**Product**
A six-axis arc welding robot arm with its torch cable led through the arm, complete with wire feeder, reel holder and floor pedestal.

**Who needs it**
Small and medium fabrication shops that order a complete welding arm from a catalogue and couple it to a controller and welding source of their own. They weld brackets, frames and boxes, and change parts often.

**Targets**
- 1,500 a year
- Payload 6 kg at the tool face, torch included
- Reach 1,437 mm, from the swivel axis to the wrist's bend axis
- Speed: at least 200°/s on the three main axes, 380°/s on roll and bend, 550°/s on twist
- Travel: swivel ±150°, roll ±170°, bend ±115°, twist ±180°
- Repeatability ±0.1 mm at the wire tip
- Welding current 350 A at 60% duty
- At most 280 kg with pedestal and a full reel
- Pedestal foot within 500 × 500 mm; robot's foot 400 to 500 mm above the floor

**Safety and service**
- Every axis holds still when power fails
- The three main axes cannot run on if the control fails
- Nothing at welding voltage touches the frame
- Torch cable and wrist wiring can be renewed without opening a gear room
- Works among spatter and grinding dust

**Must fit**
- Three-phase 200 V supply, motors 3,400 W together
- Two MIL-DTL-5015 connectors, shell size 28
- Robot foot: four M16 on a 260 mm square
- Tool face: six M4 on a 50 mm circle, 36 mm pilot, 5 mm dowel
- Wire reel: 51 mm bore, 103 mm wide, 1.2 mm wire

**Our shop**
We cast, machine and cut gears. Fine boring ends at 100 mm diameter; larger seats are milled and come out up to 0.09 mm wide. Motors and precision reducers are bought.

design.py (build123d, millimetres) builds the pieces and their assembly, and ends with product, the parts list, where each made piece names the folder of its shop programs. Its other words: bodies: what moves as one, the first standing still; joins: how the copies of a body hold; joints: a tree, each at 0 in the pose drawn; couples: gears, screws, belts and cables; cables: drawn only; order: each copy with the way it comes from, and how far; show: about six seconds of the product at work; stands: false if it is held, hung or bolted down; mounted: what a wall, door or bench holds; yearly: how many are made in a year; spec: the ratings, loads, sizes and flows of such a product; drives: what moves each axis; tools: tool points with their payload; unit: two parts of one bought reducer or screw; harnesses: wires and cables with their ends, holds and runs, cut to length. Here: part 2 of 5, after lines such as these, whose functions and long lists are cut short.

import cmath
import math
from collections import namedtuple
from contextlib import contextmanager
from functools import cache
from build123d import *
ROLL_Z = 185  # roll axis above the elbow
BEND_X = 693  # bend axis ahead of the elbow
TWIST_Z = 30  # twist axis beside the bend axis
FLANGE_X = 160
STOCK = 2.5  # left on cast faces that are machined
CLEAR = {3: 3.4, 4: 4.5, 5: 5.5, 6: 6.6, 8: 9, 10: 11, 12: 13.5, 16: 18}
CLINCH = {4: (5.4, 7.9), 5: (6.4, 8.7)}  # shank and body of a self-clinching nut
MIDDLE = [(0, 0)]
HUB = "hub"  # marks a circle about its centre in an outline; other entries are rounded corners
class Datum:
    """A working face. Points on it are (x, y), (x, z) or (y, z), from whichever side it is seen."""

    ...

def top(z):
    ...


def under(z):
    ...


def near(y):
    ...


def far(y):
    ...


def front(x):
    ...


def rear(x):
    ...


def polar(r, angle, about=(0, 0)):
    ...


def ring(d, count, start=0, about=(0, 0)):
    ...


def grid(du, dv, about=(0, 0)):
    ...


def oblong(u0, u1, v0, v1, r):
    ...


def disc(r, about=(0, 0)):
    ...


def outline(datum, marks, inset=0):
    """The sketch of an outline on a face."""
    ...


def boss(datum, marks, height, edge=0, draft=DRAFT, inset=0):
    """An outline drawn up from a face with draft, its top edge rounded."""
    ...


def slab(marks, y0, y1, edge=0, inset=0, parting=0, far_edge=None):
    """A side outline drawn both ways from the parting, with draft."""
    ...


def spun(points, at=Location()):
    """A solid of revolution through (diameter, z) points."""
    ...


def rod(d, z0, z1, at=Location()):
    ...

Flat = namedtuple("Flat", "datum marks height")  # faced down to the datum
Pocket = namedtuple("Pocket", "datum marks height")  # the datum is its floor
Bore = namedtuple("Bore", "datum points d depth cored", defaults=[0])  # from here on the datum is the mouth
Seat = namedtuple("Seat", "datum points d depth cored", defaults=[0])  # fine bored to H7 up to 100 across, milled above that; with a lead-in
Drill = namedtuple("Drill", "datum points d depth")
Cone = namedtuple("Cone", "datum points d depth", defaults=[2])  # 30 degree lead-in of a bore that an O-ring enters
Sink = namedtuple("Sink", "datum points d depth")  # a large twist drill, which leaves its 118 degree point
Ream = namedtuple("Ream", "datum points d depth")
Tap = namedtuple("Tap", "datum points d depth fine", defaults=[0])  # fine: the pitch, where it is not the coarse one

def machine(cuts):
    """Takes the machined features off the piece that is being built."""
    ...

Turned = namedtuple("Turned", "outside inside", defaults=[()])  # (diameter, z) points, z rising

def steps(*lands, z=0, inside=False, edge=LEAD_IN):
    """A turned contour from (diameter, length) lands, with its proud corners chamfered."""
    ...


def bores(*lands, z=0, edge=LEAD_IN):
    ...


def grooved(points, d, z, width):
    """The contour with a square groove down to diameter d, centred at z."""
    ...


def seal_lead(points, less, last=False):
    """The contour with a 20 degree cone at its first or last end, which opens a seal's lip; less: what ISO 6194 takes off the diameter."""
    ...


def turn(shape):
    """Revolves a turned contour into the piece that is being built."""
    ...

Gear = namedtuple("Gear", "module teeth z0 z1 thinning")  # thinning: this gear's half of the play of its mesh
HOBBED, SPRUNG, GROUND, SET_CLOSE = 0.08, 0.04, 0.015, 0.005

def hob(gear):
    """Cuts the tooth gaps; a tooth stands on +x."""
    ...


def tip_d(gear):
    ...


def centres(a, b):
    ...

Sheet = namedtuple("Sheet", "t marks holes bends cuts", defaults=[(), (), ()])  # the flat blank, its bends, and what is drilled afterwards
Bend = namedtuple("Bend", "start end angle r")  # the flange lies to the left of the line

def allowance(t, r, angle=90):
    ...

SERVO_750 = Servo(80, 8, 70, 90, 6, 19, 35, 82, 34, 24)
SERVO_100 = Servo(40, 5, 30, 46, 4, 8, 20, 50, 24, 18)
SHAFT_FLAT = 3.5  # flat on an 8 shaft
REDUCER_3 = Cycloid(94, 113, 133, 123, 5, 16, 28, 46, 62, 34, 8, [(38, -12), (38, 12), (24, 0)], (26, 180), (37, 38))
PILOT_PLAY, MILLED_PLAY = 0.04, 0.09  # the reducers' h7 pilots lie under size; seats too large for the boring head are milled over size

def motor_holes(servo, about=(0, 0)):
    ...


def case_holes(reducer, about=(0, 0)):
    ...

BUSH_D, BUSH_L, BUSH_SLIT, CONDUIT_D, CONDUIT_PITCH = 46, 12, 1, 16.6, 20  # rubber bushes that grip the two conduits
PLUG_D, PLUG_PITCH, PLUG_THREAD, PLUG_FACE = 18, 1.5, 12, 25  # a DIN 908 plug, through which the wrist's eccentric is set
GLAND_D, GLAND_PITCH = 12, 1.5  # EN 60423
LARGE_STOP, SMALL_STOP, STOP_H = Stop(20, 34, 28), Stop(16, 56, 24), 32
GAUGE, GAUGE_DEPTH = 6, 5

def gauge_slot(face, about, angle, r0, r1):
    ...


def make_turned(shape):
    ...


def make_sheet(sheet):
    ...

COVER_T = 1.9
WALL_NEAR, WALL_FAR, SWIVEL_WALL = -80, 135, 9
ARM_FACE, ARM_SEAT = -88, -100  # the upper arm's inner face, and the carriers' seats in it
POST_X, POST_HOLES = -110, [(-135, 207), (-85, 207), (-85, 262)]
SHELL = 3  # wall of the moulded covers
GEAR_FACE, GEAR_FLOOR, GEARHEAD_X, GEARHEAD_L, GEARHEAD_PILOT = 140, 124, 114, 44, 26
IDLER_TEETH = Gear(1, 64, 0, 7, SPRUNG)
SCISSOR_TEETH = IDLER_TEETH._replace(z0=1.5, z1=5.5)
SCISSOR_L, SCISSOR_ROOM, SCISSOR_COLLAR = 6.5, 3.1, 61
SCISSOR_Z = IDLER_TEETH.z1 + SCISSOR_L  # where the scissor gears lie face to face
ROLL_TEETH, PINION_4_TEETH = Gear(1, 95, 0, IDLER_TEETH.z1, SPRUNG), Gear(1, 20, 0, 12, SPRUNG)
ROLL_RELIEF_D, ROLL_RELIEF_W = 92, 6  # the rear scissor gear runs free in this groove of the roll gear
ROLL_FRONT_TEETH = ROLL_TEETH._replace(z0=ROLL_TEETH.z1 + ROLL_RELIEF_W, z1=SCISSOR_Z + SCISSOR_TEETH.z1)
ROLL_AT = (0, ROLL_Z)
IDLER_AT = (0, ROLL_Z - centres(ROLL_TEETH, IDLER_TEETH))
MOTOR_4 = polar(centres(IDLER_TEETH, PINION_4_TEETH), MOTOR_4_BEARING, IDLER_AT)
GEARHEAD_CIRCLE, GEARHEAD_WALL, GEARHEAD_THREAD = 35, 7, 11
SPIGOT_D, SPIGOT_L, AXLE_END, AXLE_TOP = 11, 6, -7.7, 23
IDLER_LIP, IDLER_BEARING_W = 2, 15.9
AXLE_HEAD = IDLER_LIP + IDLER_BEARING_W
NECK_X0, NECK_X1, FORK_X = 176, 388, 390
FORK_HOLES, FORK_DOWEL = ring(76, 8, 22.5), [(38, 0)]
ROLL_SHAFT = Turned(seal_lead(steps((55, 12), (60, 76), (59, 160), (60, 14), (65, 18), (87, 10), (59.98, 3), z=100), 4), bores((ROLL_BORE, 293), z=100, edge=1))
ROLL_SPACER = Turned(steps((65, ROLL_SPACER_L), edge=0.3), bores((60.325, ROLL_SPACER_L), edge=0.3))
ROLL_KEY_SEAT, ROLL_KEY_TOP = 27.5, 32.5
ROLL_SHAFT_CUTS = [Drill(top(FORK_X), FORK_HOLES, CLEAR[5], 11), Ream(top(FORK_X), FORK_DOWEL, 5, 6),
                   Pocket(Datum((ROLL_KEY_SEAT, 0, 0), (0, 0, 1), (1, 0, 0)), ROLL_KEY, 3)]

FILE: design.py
ROLL_GEAR = Turned(grooved(steps((tip_d(ROLL_TEETH), ROLL_FRONT_TEETH.z1), (74, 42 - ROLL_FRONT_TEETH.z1), (65.5, 5)), ROLL_RELIEF_D, ROLL_TEETH.z1 + ROLL_RELIEF_W / 2, ROLL_RELIEF_W), bores((60.03, 47)))
IDLER_HUB, IDLER_L, CIRCLIP_GROOVE, CIRCLIP_T = 40, 24, 37.5, 1.75
CIRCLIP_Z = SCISSOR_Z + SCISSOR_L + 0.1
IDLER_SEATS = IDLER_HUB - 0.03, 31.985  # for the scissor gears, and N6 for the bearing, whose outer ring turns under the load
ROLL_IDLER = Turned(grooved(steps((tip_d(IDLER_TEETH), IDLER_TEETH.z1), (IDLER_SEATS[0], IDLER_L - IDLER_TEETH.z1)), CIRCLIP_GROOVE, CIRCLIP_Z + 1, 2),
                    bores((28, IDLER_LIP), (IDLER_SEATS[1], IDLER_L - IDLER_LIP), edge=0.3))
SCISSOR_GEAR = Turned(steps((SCISSOR_COLLAR, SCISSOR_TEETH.z0), (tip_d(SCISSOR_TEETH), SCISSOR_TEETH.z1 - SCISSOR_TEETH.z0), (SCISSOR_COLLAR, SCISSOR_L - SCISSOR_TEETH.z1), edge=0.3),
                      bores((56, SCISSOR_ROOM), (IDLER_HUB, SCISSOR_L - SCISSOR_ROOM), edge=0.3))
# A C-spring of square wire presses on a dowel in each scissor gear; round wire would hold only 13 N m at the roll. It is laid in loose and wound by two teeth; a 4 mm pin through all three gears holds it so until they are in mesh, and is drawn through the cover
C_SPRING_R, C_SPRING_WIRE, C_SPRING_GAP, C_SPRING_FREE, SCISSOR_DOWEL_ANGLE = 24, 5.9, 52, 8.5, 20
SCISSOR_DOWEL, WINDING_HOLE = polar(C_SPRING_R, -SCISSOR_DOWEL_ANGLE), (C_SPRING_R, 0)
ROLL_IDLER_CUTS = [Drill(under(0), [WINDING_HOLE], 4, IDLER_TEETH.z1 + 0.5)]
SCISSOR_GEAR_CUTS = [Ream(top(SCISSOR_L), [SCISSOR_DOWEL], 5, 4), Drill(top(SCISSOR_L), [WINDING_HOLE], 4, 4)]
IDLER_AXLE = Turned(steps((SPIGOT_D - 0.02, SPIGOT_L), (12, AXLE_HEAD - AXLE_END - SPIGOT_L), (16, AXLE_TOP - AXLE_HEAD), z=AXLE_END, edge=0.6), [(CLEAR[5], AXLE_END), (CLEAR[5], AXLE_TOP)])
GEARHEAD_SHAFT, GEARHEAD_KEY_W, GEARHEAD_KEY_TOP = 10, 3, 6.2  # DIN 6885; 11.4 N m at peak presses the key with 130 MPa
ROLL_PINION = Turned(steps((17, 8), (tip_d(PINION_4_TEETH), 12), z=-8), bores((GEARHEAD_SHAFT, 20), z=-8, edge=0.3))
ROLL_PINION_CUTS = [Tap(rear(-8.5), [(0, -4)], 3, 5)]  # the set screw only keeps it from sliding


def make_roll_shaft():
    with BuildPart() as part:
        turn(ROLL_SHAFT)
        machine(ROLL_SHAFT_CUTS)
    return part.part


def make_roll_gear():
    with BuildPart() as part:
        turn(ROLL_GEAR)
        Box(ROLL_KEY_TOP + 0.2, 8, 120, align=(Align.MIN, Align.CENTER, Align.CENTER), mode=Mode.SUBTRACT)
        hob(ROLL_TEETH)
        hob(ROLL_FRONT_TEETH)
    return part.part


def make_roll_idler():
    with BuildPart() as part:
        turn(ROLL_IDLER)
        machine(ROLL_IDLER_CUTS)
        hob(IDLER_TEETH)
    return part.part


def make_scissor_gear():
    with BuildPart() as part:
        turn(SCISSOR_GEAR)
        machine(SCISSOR_GEAR_CUTS)
        hob(SCISSOR_TEETH)
    return part.part


def make_scissor_spring():
    with BuildPart() as part:
        with BuildSketch(Plane.XZ.rotated((0, 0, C_SPRING_GAP / 2))):
            with Locations((C_SPRING_R, 0)):
                Rectangle(C_SPRING_WIRE, C_SPRING_WIRE)
        revolve(axis=Axis.Z, revolution_arc=360 - C_SPRING_GAP)
    return part.part


def make_idler_axle():
    return make_turned(IDLER_AXLE)


def make_roll_spacer():
    return make_turned(ROLL_SPACER)


def make_roll_pinion():
    with BuildPart() as part:
        turn(ROLL_PINION)
        machine(ROLL_PINION_CUTS)
        Box(GEARHEAD_KEY_TOP + 0.2, GEARHEAD_KEY_W, 40, align=(Align.MIN, Align.CENTER, Align.CENTER), mode=Mode.SUBTRACT)
        hob(PINION_4_TEETH)
    return part.part


# ---------------------------------------------------------------- elbow housing, gear cover and neck
ELBOW_HALF, ELBOW_REAR, TRAY_Z, HEAD_X, HEAD_R = 55, -166, 92, 62, 58
CASE_3_Y, MOTOR_3_Y = ARM_SEAT + REDUCER_3.flange1, -16
ELBOW_SIDE = [(ELBOW_REAR - 3.5, -36, 8), (-74, -36, 6), (0, 0, 76, HUB), (82, 0, 10), (104, 15, 8), (128, 17, 8), (GEAR_FACE + 3.5, 34, 8), (GEAR_FACE + 3.5, 180, 8),
              (HEAD_X + 2, 180, 8), (HEAD_X - 2, 150, 30), (8, 83, 75), (ELBOW_REAR - 3.5, 83, 8)]
ELBOW_WINDOW = [(-80, -20, 8), (-62, -22, 6), (0, 0, 60, HUB), (70, 12, 10), (GEARHEAD_X - STOCK, 33, 10), (GEARHEAD_X - STOCK, 116, 10), (54, 116, 10), (12, 69, 40), (-80, 69, 8)]
ELBOW_COVER_HOLES = [(-87, 25), (0, -67), (85, 11), (119, 100), (33, 104), (-50, 76)]
REAR_WINDOW, REAR_HOLES = oblong(-36, 36, -18, 64, 8), grid(86, 80, (0, 23))
CABLE_BOSS, CABLE_BOSS_Y, ELBOW_MOUTH_TILT, ELBOW_MOUTH_SKEW = (78, 90), -64, 34, 40
# The bush looks down and forward, so that the conduits clear the upper arm when the forearm folds back.
ELBOW_MOUTH = Datum((CABLE_BOSS[0] - 2, -50, CABLE_BOSS[1] + 3), *(Vector(way).rotate(Axis.Y, -ELBOW_MOUTH_SKEW) for way in ((1, 0, 0), (0, *polar(-1, ELBOW_MOUTH_TILT)))))
ELBOW_MOUTH_CUTS = [Sink(ELBOW_MOUTH.up(34), MIDDLE, BUSH_D, 34 + BUSH_L), Sink(ELBOW_MOUTH.up(-BUSH_L), MIDDLE, BUSH_D - 5, 30)]
ELBOW_STOP = (115, 41)
ELBOW_POST, ELBOW_POST_Y = (100, 91), -26  # the wrist's harnesses are tied to it behind their plugs
# A guide tube parts the torch cable from the wrist's harnesses, from a rubber bush in the head to a bell mouth that turns with the fork
GUIDE_D, GUIDE_BORE, GUIDE_X0, GUIDE_X1, BELL_D = 27, 24, 54, 486, 32  # the tube grows by 4.5 when hot, and slides in the bell
HEAD_BUSH_D, HEAD_BUSH_X, HEAD_BUSH_L, HOSE_D, HOSE_AT = 60, 57, 8, 6, (6, ROLL_Z - 21)
ROLL_GREASE, ROLL_GREASE_Y = (104, 251), -35
ROLL_DRAIN, ROLL_DRAIN_X = (8, 54), GEAR_FACE + 8.5
ELBOW_GREASE, ELBOW_GREASE_Z = (0, -33), -73  # outlet
TRAY_HOLES = [(x, y) for x in (-138, -72) for y in (-41, 41)]
FEEDER_HOLES = [(x, y) for x in (-182, -30) for y in (-27, 29)]
FEEDER_GROMMETS = [(-146, -20), (-130, 15)]
GEAR_COVER_EAR = (-48, 81)
GEAR_COVER_SIDE = [(-22, 37, 12), (38, 37, 12), (51, 100, 30), (51, 150, 20), (*ROLL_AT, HEAD_R, HUB), (39, 233, 10), (34, 271, 14), (-34, 271, 14), (-39, 233, 10), (*ROLL_AT, HEAD_R, HUB),
                   (-51, 150, 20), (-51, 96, 6), (*GEAR_COVER_EAR, 12, HUB), (-35, 66, 6)]
GEAR_COVER_LOW, GEAR_COVER_HIGH = [(-20, 58), (35, 73), GEAR_COVER_EAR, (-43, 110), (43, 110)], [(-41, 143), (41, 143), (-20, 258), (20, 258)]
# Both dowels are pressed into the cover. In the housing the one by the gears' mesh enters a reamed hole, and the other a slot that points at it
GEAR_COVER_DOWELS, DOWEL_SLOT_W, DOWEL_SLOT_END = [(-37, 128), (0, 260)], 5.04, 0.75
DOWEL_LINE = math.degrees(cmath.phase(complex(*GEAR_COVER_DOWELS[1]) - complex(*GEAR_COVER_DOWELS[0])))
DOWEL_SLOT = [(*polar(r, DOWEL_LINE, GEAR_COVER_DOWELS[1]), DOWEL_SLOT_W / 2, HUB) for r in (-DOWEL_SLOT_END, DOWEL_SLOT_END)]
NECK_HOLES = ring(93, 8, 22.5)
ELBOW_CUTS = [
    Pocket(far(ELBOW_HALF - 2), [(-100, -90, 10), (135, -90, 10), (135, 134, 10), (-100, 134, 10)], 4),
    Bore(far(MOTOR_3_Y + 4), MIDDLE, 109, 4, 62),
    Pocket(far(MOTOR_3_Y + 2.5), oblong(GEARHEAD_X - 22, GEARHEAD_X, 30, 99, 10), 67),
    Tap(far(MOTOR_3_Y), motor_holes(SERVO_750), 6, 21.5),
    Bore(far(ELBOW_POST_Y + 2), [ELBOW_POST], 11, 2),
    Tap(far(ELBOW_POST_Y), [ELBOW_POST], 5, 7.5),
    Tap(far(ELBOW_HALF - 2), ELBOW_COVER_HOLES, 4, 12),
    Bore(near(WALL_NEAR), MIDDLE, REDUCER_3.flange + 2, CASE_3_Y - WALL_NEAR, 104),
    Seat(near(CASE_3_Y), MIDDLE, REDUCER_3.pilot + MILLED_PLAY, 14.5, 104),
    Cone(near(CASE_3_Y), MIDDLE, REDUCER_3.pilot + MILLED_PLAY),
    Seat(near(-35), MIDDLE, SERVO_750.pilot, 20, 62),
    Bore(near(WALL_NEAR), [ELBOW_STOP], 50, 2),
    Tap(near(CASE_3_Y), case_holes(REDUCER_3), 5, 14),
    Seat(near(WALL_NEAR + 2), [ELBOW_STOP], SMALL_STOP.d, SMALL_STOP.depth),
    gauge_slot(near(WALL_NEAR), (0, 0), 90, 65, 78),
    Bore(near(ROLL_GREASE_Y - 4), [ROLL_GREASE], 20, 4),
    Tap(near(ROLL_GREASE_Y), [ROLL_GREASE], 10, 11),
    Drill(near(ROLL_GREASE_Y), [ROLL_GREASE], 8.5, 38),
    Flat(front(GEAR_FACE), oblong(-64, 64, 20, 280, 5), 5),
    Bore(front(GEAR_FACE), [(0, ROLL_GREASE[1] - 8)], 18, 4),  # with the next hole, the grease way from the plug to the gears
    Drill(front(GEAR_FACE - 4), [(0, ROLL_GREASE[1] - 4)], 6, GEAR_FACE - 2 - ROLL_GREASE[0]),
    Bore(front(GEAR_FACE), [ROLL_AT], 102, GEAR_FACE - GEAR_FLOOR, 60),
    Bore(front(GEAR_FLOOR), [ROLL_AT], 84, 12, 60),
    Seat(front(GEAR_FLOOR - 12), [ROLL_AT], 68, 10, 60),
    Bore(front(HEAD_BUSH_X + 14), [ROLL_AT], HEAD_BUSH_D, 19, 54),
    Bore(front(GEAR_FACE), [IDLER_AT], 70, GEAR_FACE - GEAR_FLOOR),
    Bore(front(GEAR_FACE), [MOTOR_4], 44, GEAR_FACE - GEARHEAD_X - GEARHEAD_WALL),
    Seat(front(GEARHEAD_X + GEARHEAD_WALL), [MOTOR_4], GEARHEAD_PILOT, GEARHEAD_WALL + 4),
    Drill(front(GEARHEAD_X + GEARHEAD_WALL), ring(GEARHEAD_CIRCLE, 4, 45, MOTOR_4), CLEAR[4], GEARHEAD_WALL + 1),
    Seat(front(GEAR_FLOOR), [IDLER_AT], SPIGOT_D, SPIGOT_L),
    Tap(front(GEAR_FLOOR - SPIGOT_L), [IDLER_AT], 5, 11),
    Tap(front(GEAR_FACE), GEAR_COVER_LOW + GEAR_COVER_HIGH, 6, 15),
    Ream(front(GEAR_FACE), GEAR_COVER_DOWELS[:1], 5, 6),
    Pocket(front(GEAR_FACE - 6), DOWEL_SLOT, 6),
    Flat(rear(ELBOW_REAR), oblong(-60, 60, -42, 88, 5), 5),
    Tap(rear(ELBOW_REAR), REAR_HOLES, 4, 10),
    Pocket(top(TRAY_Z), oblong(-160, -6, -66, 66, 10), 8),
    Tap(top(TRAY_Z), TRAY_HOLES, 6, 15),
    Bore(top(TRAY_Z), FEEDER_HOLES[2:], 11, 3.5),  # room for the tray's clinch nuts
    Bore(under(-37), FEEDER_GROMMETS, 26, 3),
    Tap(under(-34), FEEDER_GROMMETS, GLAND_D, 11, GLAND_PITCH),
    Bore(under(ELBOW_GREASE_Z - 4), [ELBOW_GREASE], 18, 4),
    Tap(under(ELBOW_GREASE_Z), [ELBOW_GREASE], 10, 22),
]


@cache
def elbow_skin():
    with BuildPart() as part:
        add(slab(ELBOW_SIDE, -ELBOW_HALF, ELBOW_HALF, 6, far_edge=2))
        add(boss(near(-40), disc(74.5), -40 - WALL_NEAR, 2))
        add(spun([(0, HEAD_X - 9), (2 * HEAD_R - 40, HEAD_X - 7), (2 * HEAD_R - 14, HEAD_X), (2 * HEAD_R - 4, HEAD_X + 5), (2 * HEAD_R, HEAD_X + 12), (2 * HEAD_R, GEAR_FACE + 2), (0, GEAR_FACE + 4)],
                 front(0).at(*ROLL_AT, turn=-90)))
        add(slab(oblong(HEAD_X - 6, GEAR_FACE + 20, 190, 272, 16), -38, 38, 14) & slab(oblong(0, GEAR_FACE + 3, 150, 300, 5), -50, 50))
        add(boss(near(-45), disc(34, CABLE_BOSS), -45 - CABLE_BOSS_Y, 2, 3))
        add(boss(near(-45), oblong(100, 134, 20, 57, 9), -45 - WALL_NEAR, 2))
        add(boss(near(-45), oblong(129, GEAR_FACE + 3, GEAR_COVER_EAR[1] - 12, GEAR_COVER_EAR[1] + 12, 6), 15, 4))
        for x0, x1 in ((-150, -126), (-86, 10)):  # pads under the feeder tray
            add(slab(oblong(x0, x1, 70, TRAY_Z + 3, 4), -48, 48, 2))
        add(boss(far(-ELBOW_HALF - 1), oblong(-154, -125, 20, 62, 8), 3, draft=30), mode=Mode.SUBTRACT)
        for side in (far(-HEAD_R), near(HEAD_R)):  # scoops in the head's rear corners
            add(boss(side, oblong(36, HEAD_X - 1, 217, 247, 9), 42, 4), mode=Mode.SUBTRACT)
    return part.part


@cache
def elbow_room():
    with BuildPart() as part:
        add(slab([(-154, -28, 8), (-66, -28, 6), (0, 0, 66, HUB), (74, 8, 10), (GEARHEAD_X - 3, 27, 8), (GEARHEAD_X - 3, 134, 8), (96, 142, 6), (96, 175, 6), (70, 175, 6), (66, 146, 30),
                  (12, 76, 75), (-154, 76, 8)], -ELBOW_HALF + 7, ELBOW_HALF - 12, 4))
        add(slab(oblong(-56, 40, 50, 86.5, 6), -18, 39, 4))
        add(rod(98, 68, 95, front(0).at(*ROLL_AT)))
        add(slab(oblong(66, 94, 200, 264, 10), -30, 30, 7))
        add(boss(far(-70), disc(73), 70 + MOTOR_3_Y + STOCK, 3, 0), mode=Mode.SUBTRACT)
        add(boss(far(-55), disc(30, (CABLE_BOSS[0] - 4, CABLE_BOSS[1] + 5)), 31, 2), mode=Mode.SUBTRACT)
        add(boss(rear(GEARHEAD_X), disc(8, IDLER_AT), 12, 2), mode=Mode.SUBTRACT)  # keeps the idler's screw hole blind
        add(boss(far(-55), disc(19, ELBOW_STOP), 40, 3), mode=Mode.SUBTRACT)
        add(boss(far(-55), disc(8.5, ELBOW_POST), 55 + ELBOW_POST_Y + STOCK, 2), mode=Mode.SUBTRACT)
        for x, y in TRAY_HOLES:
            add(boss(under(90), disc(10, (x, y)), 18, 3), mode=Mode.SUBTRACT)
        add(boss(far(30), ELBOW_WINDOW, 32, draft=0))
        add(boss(rear(-145), REAR_WINDOW, 32, draft=0))
        add(spun([(0, -88), (129, -88), (129, CASE_3_Y - STOCK), (107, CASE_3_Y - STOCK), (107, -35), (64, -35), (64, 0), (0, 0)], far(0).at()))
        add(spun([(0, 44), (55, 44), (55, 80), (62, 80), (62, GEAR_FLOOR - 9), (78, GEAR_FLOOR - 9), (78, GEAR_FLOOR + STOCK), (96, GEAR_FLOOR + STOCK), (96, 150), (0, 150)], front(0).at(*ROLL_AT)))
    return part.part


def make_elbow_housing():
    with BuildPart() as part:
        add(elbow_skin())
        add(elbow_room(), mode=Mode.SUBTRACT)
        machine(ELBOW_CUTS + ELBOW_MOUTH_CUTS)
    return part.part


HEAD_BUSH = Sheet(HEAD_BUSH_L, disc(HEAD_BUSH_D / 2 - 0.05), [disc(GUIDE_D / 2 - 0.5), disc(HOSE_D / 2, (HOSE_AT[0], HOSE_AT[1] - ROLL_Z))])


def make_head_bush():
    return make_sheet(HEAD_BUSH)


def make_guide_tube():
    return make_turned(Turned([(GUIDE_D, GUIDE_X0), (GUIDE_D, GUIDE_X1)], [(GUIDE_BORE, GUIDE_X0), (GUIDE_BORE, GUIDE_X1)]))


def elbow_cover_form(inset):
    with BuildPart() as part:
        add(boss(far(-inset), ELBOW_WINDOW, 14, 5 - inset, 2, inset))
        add(boss(far(-inset), [(-78, -15, 20), (-36, -47, 24), (49, -47, 24), (49, 50, 24), (-78, 50, 24)], 88, 14 - inset, 1.5, inset))
        if not inset:
            add(boss(far(0), [(u, v, r + 14 if r == 6 else r, *kind) for u, v, r, *kind in ELBOW_WINDOW[:3]] + [(70, 12, 24)] + ELBOW_WINDOW[4:], SHELL, 1, inset=-13))
    return part.part


def make_elbow_cover():
    with BuildPart() as part:
        add(elbow_cover_form(0))
        add(elbow_cover_form(SHELL), mode=Mode.SUBTRACT)
        machine([Bore(far(SHELL), ELBOW_COVER_HOLES, CLEAR[4], SHELL)])
    return part.part


REAR_COVER = Sheet(COVER_T, oblong(-50, 50, -30, 77, 8), [disc(CLEAR[4] / 2, p) for p in REAR_HOLES])


def make_rear_cover():
    return make_sheet(REAR_COVER)


WINDING_PLUG, WINDING_PLUG_X = polar(C_SPRING_R, 30, IDLER_AT), 166
IDLER_ROOM = [(68, 7), (52, 9), (42, 11), (22, 16)]  # over scissor gear, circlip, hub and screw
GEAR_COVER_CUTS = [
    Flat(rear(GEAR_FACE), oblong(-64, 64, 30, 280, 5), 4),
    Bore(rear(GEAR_FACE), [ROLL_AT], 104, 22, 68),
    Seat(rear(GEAR_FACE + 22), [ROLL_AT], 78, 18, 68),  # the rear bearing's outer ring centres cover and neck
    Drill(rear(GEAR_FACE + 22), [(u, v + ROLL_Z) for u, v in NECK_HOLES], CLEAR[5], 18),
    *(Bore(rear(GEAR_FACE), [IDLER_AT], d, depth) for d, depth in IDLER_ROOM),
    Drill(rear(GEAR_FACE), GEAR_COVER_LOW + GEAR_COVER_HIGH, CLEAR[6], 20),
    Ream(rear(GEAR_FACE), GEAR_COVER_DOWELS, 5, 7),
    Flat(front(NECK_X0), oblong(-60, 60, 125, 280, 5), 4),
    Bore(front(NECK_X0), GEAR_COVER_HIGH, 11, NECK_X0 - GEAR_FACE - 18),
    Bore(front(NECK_X0 - 6), GEAR_COVER_LOW, 11, NECK_X0 - 6 - GEAR_FACE - 4),
    Bore(front(NECK_X0), [WINDING_PLUG], 16, NECK_X0 - WINDING_PLUG_X),
    Tap(front(WINDING_PLUG_X), [WINDING_PLUG], 10, 23),
    Bore(front(ROLL_DRAIN_X + 3), [ROLL_DRAIN], 18, 3),
    Tap(front(ROLL_DRAIN_X), [ROLL_DRAIN], 10, 12),
]


@cache
def gear_cover_skin():
    with BuildPart() as part:
        add(boss(front(GEAR_FACE - STOCK), GEAR_COVER_SIDE, 27, 3))
        add(boss(front(160), [(-26, 92, 14), (26, 92, 14), (*ROLL_AT, 54, HUB), (33, 234, 10), (29, 267, 12), (-29, 267, 12), (-33, 234, 10), (*ROLL_AT, 54, HUB)], NECK_X0 + STOCK - 160, 3, 3))
        extrude(outline(near(70), [(150, 20, 1), (200, 20, 1), (200, 140, 1), (180, 140, 1), (169, 98, 8), (150, 78, 15)]), 140, mode=Mode.SUBTRACT)
    return part.part


def gear_cover_room():
    return spun([(0, 130), (100, 130), (97, GEAR_FACE + 17), (92, GEAR_FACE + 19.5), (74, GEAR_FACE + 19.5), (71, 185), (0, 185)], front(0).at(*ROLL_AT))


def make_gear_cover():
    with BuildPart() as part:
        add(gear_cover_skin())
        add(gear_cover_room(), mode=Mode.SUBTRACT)
        machine(GEAR_COVER_CUTS)
    return part.part


ROLL_MASTER = [(0, 58)]
NECK_CUTS = [
    Flat(front(NECK_X1), oblong(-58, 58, -58, 72, 5), 5),
    Bore(front(NECK_X1), MIDDLE, 90, 16, 66),
    Seat(front(NECK_X1 - 16), MIDDLE, 80, 8, 66),
    Seat(front(NECK_X1 - 24), MIDDLE, 78, 12, 66),
    Ream(front(NECK_X1), ROLL_MASTER, GAUGE, 24.5),
    Flat(rear(NECK_X0), oblong(-58, 58, -58, 58, 5), 5),
    Seat(rear(NECK_X0), MIDDLE, 78, 7, 66),
    Tap(rear(NECK_X0), NECK_HOLES, 5, 13),
]


@cache
def neck_skin():
    with BuildPart() as part:
        revolve(outline(near(0), [(NECK_X0 - 4, 0, 0), (NECK_X1 + 4, 0, 0), (NECK_X1 + 2, 50, 0), (383, 52, 6), (361, 52, 12), (350, 45, 14), (206, 47, 10), (196, 52, 6), (NECK_X0 - 2, 52, 0)]), Axis.X)
        add(slab([(204, 30, 4), (278, 30, 4), (268, 57, 4), (216, 57, 4)], -24, 24, 3))  # accessory pad
        add(slab(oblong(364, 386, 40, 65, 4), -8, 8, 2))  # mastering lug
        for z, half in ((-13, 47), (-27, 41)):  # two ribs along each side
            add(slab(oblong(262, 318, z - 4, z + 4, 3.5), -half, half, 2))
        add(slab(oblong(284, 312, 28, 40, 5), -32, 32, 3))
    return part.part


def neck_room():
    return spun([(0, 160), (70, 160), (70, 195), (76, 205), (76, 335), (70, 345), (70, 375), (84, 376), (84, 400), (0, 400)], front(0).at())


def make_neck():
    with BuildPart() as part:
        add(neck_skin())
        add(neck_room(), mode=Mode.SUBTRACT)
        machine(NECK_CUTS)
    return part.part


# ---------------------------------------------------------------- forearm fork
FORK_GAP, FORK_HALF, BEND_AT = 44, 56, (BEND_X, 0)
FORK_SIDE = [(439, 51, 48, HUB), (546, 2, 400), (*BEND_AT, 46, HUB), (560, 100, 600)]
FORK_CROWN = [disc(41, FORK_SIDE[0][:2]), disc(39, BEND_AT), [(436, 14.5, 12), (547, 12, 380), (692, -33, 12), (706, 31, 12), (558, 90.5, 540), (436, 87.5, 12)]]
FORK_COVER_HOLES = [(478, 8), (567, -1), (650, -27), (478, 93), (575, 81), (660, 56)]
MOTOR_5, MOTOR_6 = (436, 51), (504, 49)
MOTOR_WINDOW = oblong(412, 528, 26.5, 73, 5)
MOTOR_PLATE_HOLES = grid(11, 56)
HUB_D, HUB_HOLES = 30, ring(50, 6)
BREATHER_X, BREATHER_AT, TIE_BAR_X = 402, (0, 80), 444
BREATHER_WAY = oblong(BREATHER_X + 9, BREATHER_X + 19, BREATHER_AT[1] - 15, BREATHER_AT[1] + 6, 3)  # cored from the motor room up to the breather's hole
BULKHEAD_X0, BULKHEAD_X1 = 490, 496  # shuts the wiring off from the open mouth
BEND_MASTER = (-10, -35)

FORK_CUTS = [
    Flat(near(-FORK_HALF), oblong(385, 745, -55, 105, 5), 4),
    Seat(near(-FORK_HALF), [BEND_AT], HUB_D, 2 * FORK_HALF + 4),
    Drill(near(-FORK_HALF), [(BEND_X + u, v) for u, v in HUB_HOLES], CLEAR[4], 16),
    Tap(near(-FORK_HALF), FORK_COVER_HOLES, 4, 8.5),
    Tap(near(-FORK_HALF), [(MOTOR_5[0] + u, MOTOR_5[1] + v) for u, v in MOTOR_PLATE_HOLES], 3, 8),
    Flat(far(FORK_HALF), oblong(385, 745, -55, 105, 5), 4),
    Tap(far(FORK_HALF), FORK_COVER_HOLES, 4, 8.5),
    Tap(far(FORK_HALF), [(BEND_X + u, v) for u, v in HUB_HOLES], 4, 16),
    Ream(far(FORK_HALF), [(BEND_X + BEND_MASTER[0], BEND_MASTER[1])], GAUGE, 14),
    Tap(far(FORK_HALF), [(MOTOR_6[0] + u, MOTOR_6[1] + v) for u, v in MOTOR_PLATE_HOLES], 3, 8),
    Pocket(front(BEND_X - 33), oblong(-FORK_GAP, FORK_GAP + 0.5, -62, 78, 10), 80),
    Flat(rear(FORK_X), oblong(-60, 60, -55, 70, 5), 5),
    Seat(rear(FORK_X), MIDDLE, 60, 4, 44),
    Tap(rear(FORK_X), FORK_HOLES, 5, 12),
    Ream(rear(FORK_X), FORK_DOWEL, 5, 7),
    Ream(rear(FORK_X), ROLL_MASTER, GAUGE, 9),
    Bore(rear(BULKHEAD_X0), MIDDLE, BELL_D, 8),
    Bore(rear(FORK_X + 2), [BREATHER_AT], 16, BREATHER_X - FORK_X - 2),
    Tap(rear(BREATHER_X), [BREATHER_AT], 8, 12),
]


@cache
def fork_skin():
    with BuildPart() as part:
        loft([outline(front(x), oblong(-w, w, -48, 48, r)) for x, w, r in ((FORK_X - 8, 48, 47.5), (420, 48.5, 47), (470, 51, 44), (530, 53.5, 36), (630, 54, 22))])
        add(slab([(FORK_X - 3.5, -60, 3), (440, -60, 3), (548, -2, 175), (625, -26, 3), (625, 60, 3), (FORK_X - 3.5, 60, 3)], -60, 60), mode=Mode.INTERSECT)
        add(slab(FORK_SIDE, -FORK_HALF - STOCK, FORK_HALF + STOCK, inset=-1))
    return part.part


@cache
def fork_room():
    with BuildPart() as part:
        for throat in (((FORK_X - 12, 24, -24, 23, 23), (406, 25, -25, 24, 23), (435, 40, -40, 38, 22), (458, 41, -39, 36, 20), (BULKHEAD_X0, 42, -24, 26, 18)),
                       ((BULKHEAD_X1, 43, -40, 35, 18), (545, 44, -40, 28, 12))):
            loft([outline(front(x), [(-w, z, r), (w, z, r), (w, 22.5, eaves), (-w, 22.5, eaves)]) for x, w, z, r, eaves in throat], ruled=True)
        add(rod(BELL_D - 2 * STOCK, BULKHEAD_X0 - 1, BULKHEAD_X1 + 1, front(0).at()))
        add(boss(top(-60), oblong(BULKHEAD_X1 + 1, 550, -38, 38, 6), 45, draft=0))
        add(boss(near(FORK_GAP + 1), [(533, -66, 5), (755, -66, 5), (755, 112, 5), (508, 112, 2), (533, 82, 14)], 2 * FORK_GAP + 2, draft=0))
        for side in (near, far):
            add(boss(side(FORK_GAP + 2 if side is near else -FORK_GAP - 2), disc(32, BEND_AT), 4, draft=20), mode=Mode.SUBTRACT)
        add(boss(near(66), MOTOR_WINDOW, 132, draft=0))
        add(slab(BREATHER_WAY, -6, 6, 2))
        for y0, y1 in ((-21, -4), (4, 21)):  # the harness is tied to the bar between these slots
            add(boss(top(10), oblong(TIE_BAR_X - 12, 488, y0, y1, 5), 25, draft=0))
    return part.part


def make_forearm_fork():
    with BuildPart() as part:
        add(fork_skin())
        add(fork_room(), mode=Mode.SUBTRACT)
        machine(FORK_CUTS)
    return part.part


# The bell flares, as the torch cable swings against it
BELL_FIT, BELL_R, BELL_SWEEP, BELL_THROAT_X = BELL_D - 0.05, 45, 30, BULKHEAD_X0 + 3.5
BELL_CENTRE = (GUIDE_BORE / 2 + BELL_R, BELL_THROAT_X)
BELL_FLARE = [polar(BELL_R, 180 - a, BELL_CENTRE) for a in (0, BELL_SWEEP / 2, BELL_SWEEP)]
BELL_MOUTH, BELL_MOUTH_X = 2 * BELL_FLARE[-1][0], BELL_FLARE[-1][1]
GUIDE_BELL = Turned(steps((BELL_FIT - 1, 12), (BELL_FIT, 6), (42, BELL_MOUTH_X + 0.5 - BULKHEAD_X1), z=BULKHEAD_X0 - 12),
                    [*((d, GUIDE_X1 + z) for d, z in ((GUIDE_D + 1.4, -8), (GUIDE_D + 0.4, -7.5), (GUIDE_D + 0.4, 5), (GUIDE_BORE + 1, 5), (GUIDE_BORE, 5.5))),
                     (GUIDE_BORE, BELL_THROAT_X), (BELL_MOUTH, BELL_MOUTH_X), (BELL_MOUTH + 1, BELL_MOUTH_X + 0.5)])


def make_guide_bell():
    with BuildPart() as part:
        turn(GUIDE_BELL)
        with BuildSketch(Plane.XZ) as flare:
            with BuildLine():
                ThreePointArc(*BELL_FLARE)
                Line(BELL_FLARE[-1], BELL_FLARE[0])
            make_face()
        revolve(flare.sketch, Axis.Z)
    return part.part


BELT_SHELL = 2.5


def belt_cover_form(inset):
    with BuildPart() as part:
        for crown in FORK_CROWN:
            add(boss(near(inset), crown, 25, 8 - inset, 2, inset))
        if not inset:
            add(boss(near(0), FORK_SIDE, SHELL, 1.5))
    return part.part


def make_right_belt_cover():
    with BuildPart() as part:
        add(belt_cover_form(0))
        add(belt_cover_form(BELT_SHELL), mode=Mode.SUBTRACT)
        machine([Bore(near(-SHELL), FORK_COVER_HOLES, CLEAR[4], SHELL)])
    return part.part


def make_left_belt_cover():
    with BuildPart() as part:
        mirror(make_right_belt_cover(), Plane.XZ)
    return part.part


MOTOR_PLATE = Sheet(3.04, [(-10, -32, 5), (10, -32, 5), (23.5, -22, 6), (23.5, 22, 6), (10, 32, 5), (-10, 32, 5), (-23.5, 22, 6), (-23.5, -22, 6)],
                    [disc(15.1), *(oblong(u - 3.2, u + 3.2, v - 1.7, v + 1.7, 1.7) for u, v in MOTOR_PLATE_HOLES)], cuts=[Drill(top(3.04), motor_holes(SERVO_100), CLINCH[4][0], 4)])  # slots tension the belt
HUB_L = 23
FORK_HUB = Turned(seal_lead(steps((HUB_D - 0.01, HUB_L), (58, 4), z=-HUB_L), 1), bores((16, 6), (12.5, HUB_L - 12), (14, 5), (16, 5), z=-HUB_L, edge=0.3))  # a lip seal lies between its bearings
FORK_HUB_CUTS = [Drill(top(4), HUB_HOLES, CLEAR[4], 5)]
BELT_PITCH, BELT_W, BELT_T, BELT_Y, MOTOR_PULLEY_TEETH = 3, 6, 1.3, 67.5, 20
PULLEY_Y = FORK_HALF + 4
BEND_PULLEY_TEETH, TWIST_PULLEY_TEETH, PULLEY_SCREW = 28, 60, [(0, 3.8)]


def make_motor_plate():
    return make_sheet(MOTOR_PLATE)


def make_fork_hub():
    with BuildPart() as part:
        turn(FORK_HUB)
        machine(FORK_HUB_CUTS)
    return part.part


# ---------------------------------------------------------------- wrist
# The pinion's cartridge is eccentric: a pin through the setting plug turns it to set the last mesh, and slides it to set the bevels.
# That leaves 0.01 / 34 + 0.03 / 64 + 0.03 / 192 = 0.9 mrad, or 0.04 each way at the wire's tip.
INPUT_TEETH, LAY_TEETH = Gear(1, 24, 0, 5, GROUND), Gear(1, 48, 0, 5, GROUND)  # the peak bends their teeth with 70 MPa
BEVEL_TEETH, BEVEL_FACE = (16, 32), 5
BEVEL_PINS = [(2, 18.6), (3, 15)]  # spring pins: size, and distance from the cone's apex; the peak takes 0.36 and 0.24 of their shear strength
PINION_6_TEETH, TWIST_TEETH = Gear(1, 17, 124, 136, SET_CLOSE), Gear(1, 68, 125, 135, SET_CLOSE)
TWIST_AT = (0, TWIST_Z)
PINION_6_AT = (0, TWIST_Z - centres(PINION_6_TEETH, TWIST_TEETH))
LAY_BEARING = math.degrees(math.asin(PINION_6_AT[1] / centres(INPUT_TEETH, LAY_TEETH)))
LAY_AT = polar(centres(INPUT_TEETH, LAY_TEETH), LAY_BEARING)
WRIST_HALF, WRIST_FACE, CHANNEL_HALF, WAVE_Y, LID_Y, SPUR_Y, SPUR_FLOOR = 42, 140, 12, -22, 33, 27.5, 27
WAVE_D, WAVE_HOLES = 80, ring(72, 6, 30)
CARTRIDGE_D, CARTRIDGE_X0, CARTRIDGE_X1, CARTRIDGE_THROW = 35, 54, 122, 0.5
CARTRIDGE_AT, CARTRIDGE_LOCK, CARTRIDGE_PLUG, CARTRIDGE_PLUG_Z = (-CARTRIDGE_THROW, PINION_6_AT[1]), (86, 0), (108, 0), -44
WRIST_GREASE, WRIST_GREASE_Z = [(46, 0), (130, 0)], -42.5  # inlet at the bevels, outlet at the flange's gear
# The flange's bearing sits in the cap, whose seat is whole; a steel ring centres the cap on the housing and nips the outer ring.
# The bearing's width scatters by 0.12, so each ring is ground to its own bearing, cap and housing, for a nip of 0.02 to 0.04.
CAP_FACE, FLANGE_BEARING_X, FLANGE_BEARING_D, CLAMP_RING_X, NIP = 158, 142, 76, 137, 0.03
CAP_T = CAP_FACE - WRIST_FACE
WRIST_SIDE = [(0, 0, 44.5, HUB), (WRIST_FACE + 4, -45, 5), (WRIST_FACE + 4, 73, 5), (98, 73, 6), (96, 50, 5), (44, 23, 6)]
WRIST_FRONT = [(-WRIST_HALF, -44, 6), (WRIST_HALF, -44, 6), (WRIST_HALF, 72.5, 27), (-WRIST_HALF, 72.5, 27)]
LID_SIDE = [(0, 0, 43, HUB), (*LAY_AT, 30.5, HUB)]
LID_HOLES, LID_DOWELS = [(-32, 16), (-24, -27), (6, -36), (26, 25)], [(-35, -6), (4, 35)]
WRIST_RECESS = (-28, 2)  # in the near side, running on into the cap
FRONT_HOLES = [(-30.5, 60.5), (30.5, 60.5), (-34, 0), (34, 0), (-32, -36), (32, -36)]
WRIST_CUTS = [
    Bore(near(-WRIST_HALF), MIDDLE, WAVE_D + 1, 14),
    Seat(near(WAVE_Y - 6), MIDDLE, WAVE_D, 6),
    Tap(near(WAVE_Y), WAVE_HOLES, 3, 7),
    Pocket(near(-WRIST_HALF + 3), oblong(110, WRIST_FACE + 12, *WRIST_RECESS, 4), 4),
    Pocket(near(-WRIST_HALF + 2), [(46, 13, 4), (82, 13, 20), (100, 23, 4), (100, 60, 4), (46, 32, 4)], 3),
    Pocket(far(LID_Y), oblong(-56, 66, -58, 58, 10), 10),
    Bore(far(LID_Y), MIDDLE, 38, LID_Y - SPUR_FLOOR),
    Bore(far(LID_Y), [LAY_AT], 53, LID_Y - SPUR_FLOOR),
    Seat(far(SPUR_FLOOR), [LAY_AT], 19, 6),
    Bore(far(SPUR_FLOOR - 6), [LAY_AT], 18.4, 13),
    Tap(far(LID_Y), LID_HOLES, 4, 11),
    Ream(far(LID_Y), LID_DOWELS, 5, 6),
    Flat(front(WRIST_FACE), oblong(-48, 48, -55, 78, 5), 5),
    Seat(front(WRIST_FACE), [TWIST_AT], FLANGE_BEARING_D, WRIST_FACE - CLAMP_RING_X, 30),
    Bore(front(CLAMP_RING_X), [TWIST_AT], 72, CLAMP_RING_X - CARTRIDGE_X1, 30),
    Seat(front(CARTRIDGE_X1), [TWIST_AT], 47, 9, 30),
    Bore(front(CARTRIDGE_X1 - 9), [TWIST_AT], 38, 19, 30),
    Seat(front(WRIST_FACE), [CARTRIDGE_AT], CARTRIDGE_D, 103),
    Tap(front(WRIST_FACE), FRONT_HOLES, 4, 13),
    Tap(under(-45), [CARTRIDGE_LOCK], 6, 18),
    Bore(under(CARTRIDGE_PLUG_Z - 2), [CARTRIDGE_PLUG], PLUG_FACE, 2),
    Tap(under(CARTRIDGE_PLUG_Z), [CARTRIDGE_PLUG], PLUG_D, 19.5, PLUG_PITCH),
    Bore(under(WRIST_GREASE_Z - 3.5), WRIST_GREASE, 16, 3.5),
    Tap(under(WRIST_GREASE_Z), WRIST_GREASE, 10, 16.5),
]


@cache
def wrist_skin():
    with BuildPart() as part:
        add(slab(WRIST_SIDE, -WRIST_HALF, WRIST_HALF, 2.5))
        extrude(outline(front(-60), [(-43, -60, 2), (43, -60, 2), (43, 73.5, 28), (-43, 73.5, 28)]), 230, mode=Mode.INTERSECT)
        add(boss(far(-WRIST_HALF - 1), disc(WAVE_D / 2 - 2), WRIST_HALF + 1 + WAVE_Y - 2, 3, 3), mode=Mode.SUBTRACT)
    return part.part


@cache
def wrist_room():
    with BuildPart() as part:
        extrude(outline(near(CHANNEL_HALF), [(-55, -58, 2), (44, -58, 2), (8, -14, 28), (38, 12, 28), (97, 12, 2), (97, 60, 2), (-55, 60, 2)]), 2 * CHANNEL_HALF)  # the torch cable's way
        add(spun([(0, 90), (33, 90), (33, 124.5), (67, 124.5), (67, 160), (0, 160)], front(0).at(*TWIST_AT)))
        add(rod(29, 60, 160, front(0).at(*PINION_6_AT)))
    return part.part


def make_wrist_housing():
    with BuildPart() as part:
        add(wrist_skin())
        add(wrist_room(), mode=Mode.SUBTRACT)
        machine(WRIST_CUTS)
    return part.part


LID_T = 11  # the bend bearing, and outside it the lip seal that shuts the gear room
WRIST_LID_CUTS = [Seat(top(0), MIDDLE, 42, 7), Seat(top(-7), MIDDLE, 37, 4.5), Seat(top(0), [LAY_AT], 13, 5), Bore(top(-5), [LAY_AT], 10, 1), Drill(top(0), LID_HOLES, CLEAR[4], LID_T + 0.5),
                  Ream(top(0), LID_DOWELS, 5, LID_T + 0.3), Ream(top(0), [BEND_MASTER], GAUGE, LID_T + 0.3), Bore(under(-LID_T), LID_HOLES, 8, 4.2)]
BEARING_CAP_CUTS = [Seat(top(0), [TWIST_AT], 72, 4), Bore(top(-4), [TWIST_AT], 70, CAP_T - 3.5), Drill(top(0), FRONT_HOLES, CLEAR[4], CAP_T + 0.5), Bore(top(0), FRONT_HOLES, 7.5, 4.2),
                    Ream(top(0), [(0, -22)], GAUGE, 8), Seat(under(-CAP_T), [TWIST_AT], FLANGE_BEARING_D, FLANGE_BEARING_X + 8 - WRIST_FACE, 68),
                    Pocket(under(6 - CAP_T), oblong(-WRIST_HALF - 8, 3 - WRIST_HALF, *WRIST_RECESS, 3), 6)]
CLAMP_RING_L = FLANGE_BEARING_X - CLAMP_RING_X + NIP
CLAMP_RING = Turned([(FLANGE_BEARING_D - 0.6, 0), (FLANGE_BEARING_D - 0.02, 0.3), (FLANGE_BEARING_D - 0.02, CLAMP_RING_L)], bores((69, CLAMP_RING_L), edge=0.3))


def make_wrist_lid():
    with BuildPart() as part:
        extrude(outline(top(-LID_T), LID_SIDE), LID_T)
        machine(WRIST_LID_CUTS)
    return part.part


def make_bearing_cap():
    with BuildPart() as part:
        extrude(outline(top(-CAP_T), WRIST_FRONT), CAP_T)
        machine(BEARING_CAP_CUTS)
    return part.part


def make_clamp_ring():
    return make_turned(CLAMP_RING)


def shaft_flat(height, z0, z1, side=1):
    return Pocket(Datum((side * height, 0, 0), (0, 0, 1), (side, 0, 0)), oblong(z0, z1, -7, 7, 2), 1)


JOURNAL_8 = 8.008  # m5
# A draw screw through the hollow shaft pulls the wave generator against the shoulder, from the pulley's end; the flat drives
WAVE_WEB, WAVE_SHOULDER, BEND_SHAFT_END = 6, 11, 52.2
BEND_INPUT_SHAFT = Turned(steps((7.98, WAVE_SHOULDER - WAVE_WEB - 0.3), (10.5, 1), (JOURNAL_8, BEND_SHAFT_END - WAVE_SHOULDER - 1), z=WAVE_WEB + 0.3, edge=0.3), [(CLEAR[3], WAVE_WEB + 0.3), (CLEAR[3], BEND_SHAFT_END)])
BEND_INPUT_SHAFT_CUTS = [shaft_flat(SHAFT_FLAT, 4, WAVE_SHOULDER - 0.3), shaft_flat(SHAFT_FLAT, 39, 44)]
TWIST_INPUT_SHAFT = Turned(steps((tip_d(INPUT_TEETH), INPUT_TEETH.z1), (10.5, 1.5), (JOURNAL_8, 41), edge=0.3))
TWIST_INPUT_SHAFT_CUTS = [shaft_flat(SHAFT_FLAT, 33.5, 38.5)]
LAY_SHAFT = Turned(steps((6, 15.5), (8, 0.5), (tip_d(LAY_TEETH), LAY_TEETH.z1), (8, 0.5), (6, 5), z=-16, edge=0.3))
LAY_SHAFT_CUTS = [Ream(front(3.1), [(0, BEVEL_PINS[0][1] - SPUR_Y)], BEVEL_PINS[0][0], 7)]
TWIST_PINION = Turned(steps((JOURNAL_8, 20), (7.6, 55), (JOURNAL_8, 7), (11, 2), (tip_d(PINION_6_TEETH), 12), z=40, edge=0.3))
TWIST_PINION_CUTS = [Ream(front(4.1), [(0, LAY_AT[0] + BEVEL_PINS[1][1])], BEVEL_PINS[1][0], 9)]
CARTRIDGE = Turned(steps((CARTRIDGE_D - 0.03, CARTRIDGE_X1 - CARTRIDGE_X0), z=CARTRIDGE_X0), bores((15, CARTRIDGE_X1 - CARTRIDGE_X0), z=CARTRIDGE_X0, edge=0.3))
CARTRIDGE_SEATS = [Seat(face, [(CARTRIDGE_THROW, 0)], 19, 6, 14) for face in (top(CARTRIDGE_X1), under(CARTRIDGE_X0))]
CARTRIDGE_PIN_HOLE = [Drill(near(-CARTRIDGE_D / 2), [(0, CARTRIDGE_PLUG[0])], 4, 6)]
TOOL_HOLES, FLANGE_HOLES, TOOL_DOWEL = ring(50, 6), ring(48, 3, 30), [(0, 25)]  # tool face: six M4 on a 50 circle, 36 H7 pilot, one 5 dowel
TWIST_GEAR = Turned(seal_lead(steps((35, 13), (tip_d(TWIST_TEETH), 10), (64, 7), (35.98, 3), z=112), 3), bores((28, 33), z=112, edge=1))
TWIST_GEAR_CUTS = [Tap(top(142), FLANGE_HOLES, 5, 10)]
# The flange stands clear of the gear, so its screws clamp the inner ring at any width; friction there holds 89 N m.
FLANGE_GAP = 0.3
TOOL_FLANGE = Turned(steps((60, 8 - FLANGE_GAP), (65, 10), z=FLANGE_BEARING_X + FLANGE_GAP), bores((36, 4 - FLANGE_GAP), (28, 10), (36, 4), z=FLANGE_BEARING_X + FLANGE_GAP))
TOOL_FLANGE_CUTS = [Drill(top(FLANGE_X), FLANGE_HOLES, CLEAR[5], 19), Bore(top(FLANGE_X), FLANGE_HOLES, 9.5, 6), Tap(top(FLANGE_X), TOOL_HOLES, 4, 10), Ream(top(FLANGE_X), TOOL_DOWEL, 5, 6)]


def make_bend_input_shaft():
    with BuildPart() as part:
        turn(BEND_INPUT_SHAFT)
        machine(BEND_INPUT_SHAFT_CUTS)
    return part.part


def make_twist_input_shaft():
    with BuildPart() as part:
        turn(TWIST_INPUT_SHAFT)
        machine(TWIST_INPUT_SHAFT_CUTS)
        hob(INPUT_TEETH)
    return part.part


def make_lay_shaft():
    with BuildPart() as part:
        turn(LAY_SHAFT)
        machine(LAY_SHAFT_CUTS)
        hob(LAY_TEETH)
    return part.part


def make_twist_pinion():
    with BuildPart() as part:
        turn(TWIST_PINION)
        machine(TWIST_PINION_CUTS)
        hob(PINION_6_TEETH)
    return part.part


def make_pinion_cartridge():
    with BuildPart() as part:
        turn(CARTRIDGE)
        machine(CARTRIDGE_SEATS + CARTRIDGE_PIN_HOLE)
    return part.part


def make_twist_gear():
    with BuildPart() as part:
        turn(TWIST_GEAR)
        machine(TWIST_GEAR_CUTS)
        hob(TWIST_TEETH)
    return part.part


def make_tool_flange():
    with BuildPart() as part:
        turn(TOOL_FLANGE)
        machine(TOOL_FLANGE_CUTS)
    return part.part


# ---------------------------------------------------------------- torch: z runs on from the tool face
MOUNT_END, MOUNT_SCREWS, MOUNT_DOWEL = 65, [(0, 42), (0, 56)], [(-16, 0)]  # the dowel clocks the torch body
TORCH_MOUNT = Turned(steps((35.97, 3), (64, 8), (38, MOUNT_END - 8), z=-3), bores((26, MOUNT_END + 3), z=-3))
TORCH_MOUNT_CUTS = [Drill(under(0), TOOL_HOLES, CLEAR[4], 9), Ream(under(0), TOOL_DOWEL, 5, 9), Tap(front(19), MOUNT_SCREWS, 6, 9), Ream(top(MOUNT_END), MOUNT_DOWEL, 3, 6)]
BOOT_OUTSIDE = [(0, 1, 0), (35.5, 1, 0), (35, 78, 70), (18, 146, 8), (9, 153, 0), (0, 153, 0)]
BOOT_INSIDE = [(0, 0, 0), (30.4, 0, 0), (30.3, 79, 66), (15, 144, 5), (6.8, 150, 0), (6.8, 154, 0), (0, 154, 0)]  # stretched by 5% over mount and neck
TORCH_NECK_D, TORCH_NECK_BORE, TORCH_NECK_Z, JACKET_D = 12.7, 6.7, 124, 14.3
TORCH_STRAIGHT, TORCH_R, TORCH_BEND, TORCH_END = 39, 50, 45, 34
TORCH_TIP = Pos(0, -TORCH_R, TORCH_NECK_Z + TORCH_STRAIGHT) * Rot(TORCH_BEND, 0, 0) * Pos(0, TORCH_R, TORCH_END)
TORCH_NECK_TAP = Tap(Datum(TORCH_TIP.position, (1, 0, 0), TORCH_TIP.z_axis.direction), MIDDLE, 10, 12, 1)
# The neck is brazed into a plug: its nose seals the gas, its keyway clocks the bend, and the body's slit clamp passes the current to its bare land
NOSE_D, NOSE_Z, LAND_D, LAND_Z, PLUG_END, NOSE_SEAL_Z = 12, 104, 18, 112, 136, 108
NECK_PLUG = Turned(grooved(steps((NOSE_D - 0.05, LAND_Z - NOSE_Z), (LAND_D - 0.02, PLUG_END - LAND_Z), z=NOSE_Z), NOSE_D - 2.4, NOSE_SEAL_Z, 2),
                   [(TORCH_NECK_BORE, NOSE_Z), (TORCH_NECK_BORE, PLUG_END)])
NECK_KEY = Pocket(Datum((2 - LAND_D / 2, 0, 0), (0, 0, 1), (-1, 0, 0)), [(z, 0, 2, HUB) for z in (LAND_Z - 2, LAND_Z + 8)], 2.5)
NECK_PLUG_CUTS = [Bore(top(PLUG_END), MIDDLE, TORCH_NECK_D + 0.1, PLUG_END - TORCH_NECK_Z), NECK_KEY]
TIP_HOLDER_BORE, TIP_SEAT, TIP_THREAD = 5, 34, 6  # the liner runs through the holder to the contact tip's entry cone
TIP_HOLDER = Turned(steps((10, 8), (8.6, 2), (12, 8), (10, 26), z=-10, edge=0.4), [(TIP_HOLDER_BORE, -10), (TIP_HOLDER_BORE, TIP_SEAT)])
TIP_HOLDER_THREADS = [(10, 1, -10, -1.3), (12, 1, -0.5, 8)]  # into the neck, and for the nozzle's insulator
TIP_HOLDER_CUTS = [Tap(top(TIP_SEAT), MIDDLE, 6, 8), Drill(under(-10), MIDDLE, 5.5, 33), Drill(front(5), [(0, 21.5)], 2, 11), Drill(far(5), [(0, 18.5)], 2, 11)]  # the gas flows round the liner and leaves by the cross holes
TIP_HOLDER_FLATS = [shaft_flat(4.5, 10, 16, side) for side in (1, -1)]  # for a 9 spanner
NOZZLE_D, NOZZLE_THREAD = 17, 15
NOZZLE = Turned([(NOZZLE_D - 0.6, 11), (NOZZLE_D, 11.3), (NOZZLE_D, 60), (15.6, 67)], [(NOZZLE_THREAD - 1, 11), (NOZZLE_THREAD - 1, 67)])
NOZZLE_CUTS = [Tap(under(11), MIDDLE, NOZZLE_THREAD, 9, 1)]
# The insulator reaches back over the neck's jacket, so that no live metal is bare; its brass band touches nothing else.
NOZZLE_INSULATOR = [(JACKET_D, -8), (NOZZLE_D, -8), (NOZZLE_D, -5), (16, -5), (16, 6), (NOZZLE_D, 6), (NOZZLE_D, 11), (NOZZLE_THREAD, 11), (NOZZLE_THREAD, 17),
                    (10.2, 17), (10.2, 8), (12, 8), (12, 0.5), (JACKET_D, 0.5)]
WIRE_TIP = 80


def make_torch_mount():
    with BuildPart() as part:
        turn(TORCH_MOUNT)
        machine(TORCH_MOUNT_CUTS)
    return part.part


def boot_form(marks):
    with BuildPart() as part:
        revolve(outline(near(0), marks), Axis.Z)
    return part.part


def make_torch_boot():
    with BuildPart() as part:
        add(boot_form(BOOT_OUTSIDE))
        add(boot_form(BOOT_INSIDE), mode=Mode.SUBTRACT)
    return part.part


def neck_tube(d, bore, start, end):
    with BuildPart() as part:
        with BuildLine(Plane.YZ) as path:
            Line((0, start), (0, TORCH_NECK_Z + TORCH_STRAIGHT))
            knee = CenterArc((-TORCH_R, TORCH_NECK_Z + TORCH_STRAIGHT), TORCH_R, 0, TORCH_BEND)
            Line(knee @ 1, knee @ 1 + (knee % 1) * end)
        with BuildSketch(Plane.XY.offset(start)):
            Circle(d / 2)
            Circle(bore / 2, mode=Mode.SUBTRACT)
        sweep(path=path.wire())
    return part.part


def make_torch_neck():
    with BuildPart() as part:
        add(neck_tube(TORCH_NECK_D, TORCH_NECK_BORE, TORCH_NECK_Z, TORCH_END))
        machine([TORCH_NECK_TAP])
    return part.part


def make_neck_plug():
    with BuildPart() as part:
        turn(NECK_PLUG)
        machine(NECK_PLUG_CUTS)
    return part.part


def make_tip_holder():
    with BuildPart() as part:
        turn(TIP_HOLDER)
        machine(TIP_HOLDER_CUTS + TIP_HOLDER_FLATS)
    return part.part


def make_nozzle():
    with BuildPart() as part:
        turn(NOZZLE)
        machine(NOZZLE_CUTS)
    return part.part


# ---------------------------------------------------------------- feeder tray and cage
TRAY_T, TRAY_EDGE, TRAY_LIP = 3.04, -71, 18
TRAY_KNEE = allowance(TRAY_T, TRAY_T)
TRAY_SIDE = TRAY_EDGE - 2 * TRAY_T
CAGE_SCREWS = [(-195, 15), (-140, 15), (-30, 15)]
FEEDER_TRAY = Sheet(TRAY_T, [(-212, TRAY_EDGE - TRAY_KNEE - TRAY_LIP, 4), (-10, TRAY_EDGE - TRAY_KNEE - TRAY_LIP, 4), (-10, 55, 6), (-228, 55, 6), (-228, TRAY_EDGE - TRAY_KNEE - 3, 4)],
                    [*(disc(CLEAR[6] / 2, p) for p in TRAY_HOLES), oblong(-214, -194, -48, 40, 9)],
                    [Bend((-10, TRAY_EDGE - TRAY_KNEE / 2), (-228, TRAY_EDGE - TRAY_KNEE / 2), 90, TRAY_T)],
                    [Drill(top(TRAY_T), FEEDER_HOLES, CLINCH[5][0], 4), Drill(near(TRAY_SIDE), CAGE_SCREWS, CLINCH[4][0], 4)])
CAGE_X0, CAGE_X1, CAGE_Z0, CAGE_Z1, CAGE_ROOF, CAGE_WING = -212, -8, 102, 246, 52, 24
CAGE_KNEE, CAGE_CREASE = allowance(COVER_T, COVER_T), allowance(COVER_T, COVER_T, 45)
CAGE_POST_X, CAGE_POST_L, CAGE_TAB = -70, 30, CAGE_Z1 + CAGE_KNEE - TRAY_SIDE - COVER_T  # a tab of the roof is screwed to an insulator on the live feeder
CAGE_SLOTS = [oblong(-192 + 44 * i, -157 + 44 * i, 139 + 8.7 * k, 143.6 + 8.7 * k, 2.3) for i in range(4) for k in range(12) if i == 3 or k not in (6, 7)]
FEEDER_CAGE = Sheet(COVER_T, [(CAGE_X0, CAGE_Z0, 2), (CAGE_X1 - 2, CAGE_Z0, 2), (CAGE_X1 - 2, 118, 1), (CAGE_X1 + CAGE_WING, 118, 3), (CAGE_X1 + CAGE_WING, 214, 3), (CAGE_X1 - 2, 214, 1),
                              (CAGE_X1 - 2, CAGE_Z1 + CAGE_ROOF, 4), (CAGE_POST_X + 25, CAGE_Z1 + CAGE_ROOF, 4), (CAGE_POST_X + 10, CAGE_TAB + 8, 4), (CAGE_POST_X - 10, CAGE_TAB + 8, 4),
                              (CAGE_POST_X - 25, CAGE_Z1 + CAGE_ROOF, 4), (CAGE_X0, CAGE_Z1 + CAGE_ROOF, 4)],
                    [*CAGE_SLOTS, disc(CLEAR[6] / 2, (CAGE_POST_X, CAGE_TAB)), *(disc(CLEAR[4] / 2, (x, TRAY_Z + z)) for x, z in CAGE_SCREWS)],
                    [Bend((CAGE_X1 + CAGE_CREASE / 2, 214), (CAGE_X1 + CAGE_CREASE / 2, 118), -45, COVER_T), Bend((CAGE_X0, CAGE_Z1 + CAGE_KNEE / 2), (CAGE_X1 - 2, CAGE_Z1 + CAGE_KNEE / 2), -90, COVER_T)])


def make_feeder_tray():
    return make_sheet(FEEDER_TRAY)


def make_feeder_cage():
    return make_sheet(FEEDER_CAGE)


# ---------------------------------------------------------------- reel holder
POST_T, POST_W, POST_Z0, POST_Z1, JOG_Z, JOG_L, JOG_ANGLE = 6.35, 96, 190, 566, 384, 36, 30
POST_KNEE = allowance(POST_T, POST_T, JOG_ANGLE)
JOG_Y = 3 * POST_T * (1 - math.cos(math.radians(JOG_ANGLE))) + JOG_L * math.sin(math.radians(JOG_ANGLE))
JOG_LOSS = 2 * POST_KNEE + JOG_L * (1 - math.cos(math.radians(JOG_ANGLE))) - 3 * POST_T * math.sin(math.radians(JOG_ANGLE))
POST_X0, POST_X1 = POST_X - POST_W / 2, POST_X + POST_W / 2
REEL_AT, REEL_D, REEL_W, REEL_LIFT = (-119, 342), 240, 103, 42
SPINDLE_HOLES = ring(44, 4, 45)
GUIDE_HOLES = [(POST_X - 28, 555), (POST_X + 28, 555)]
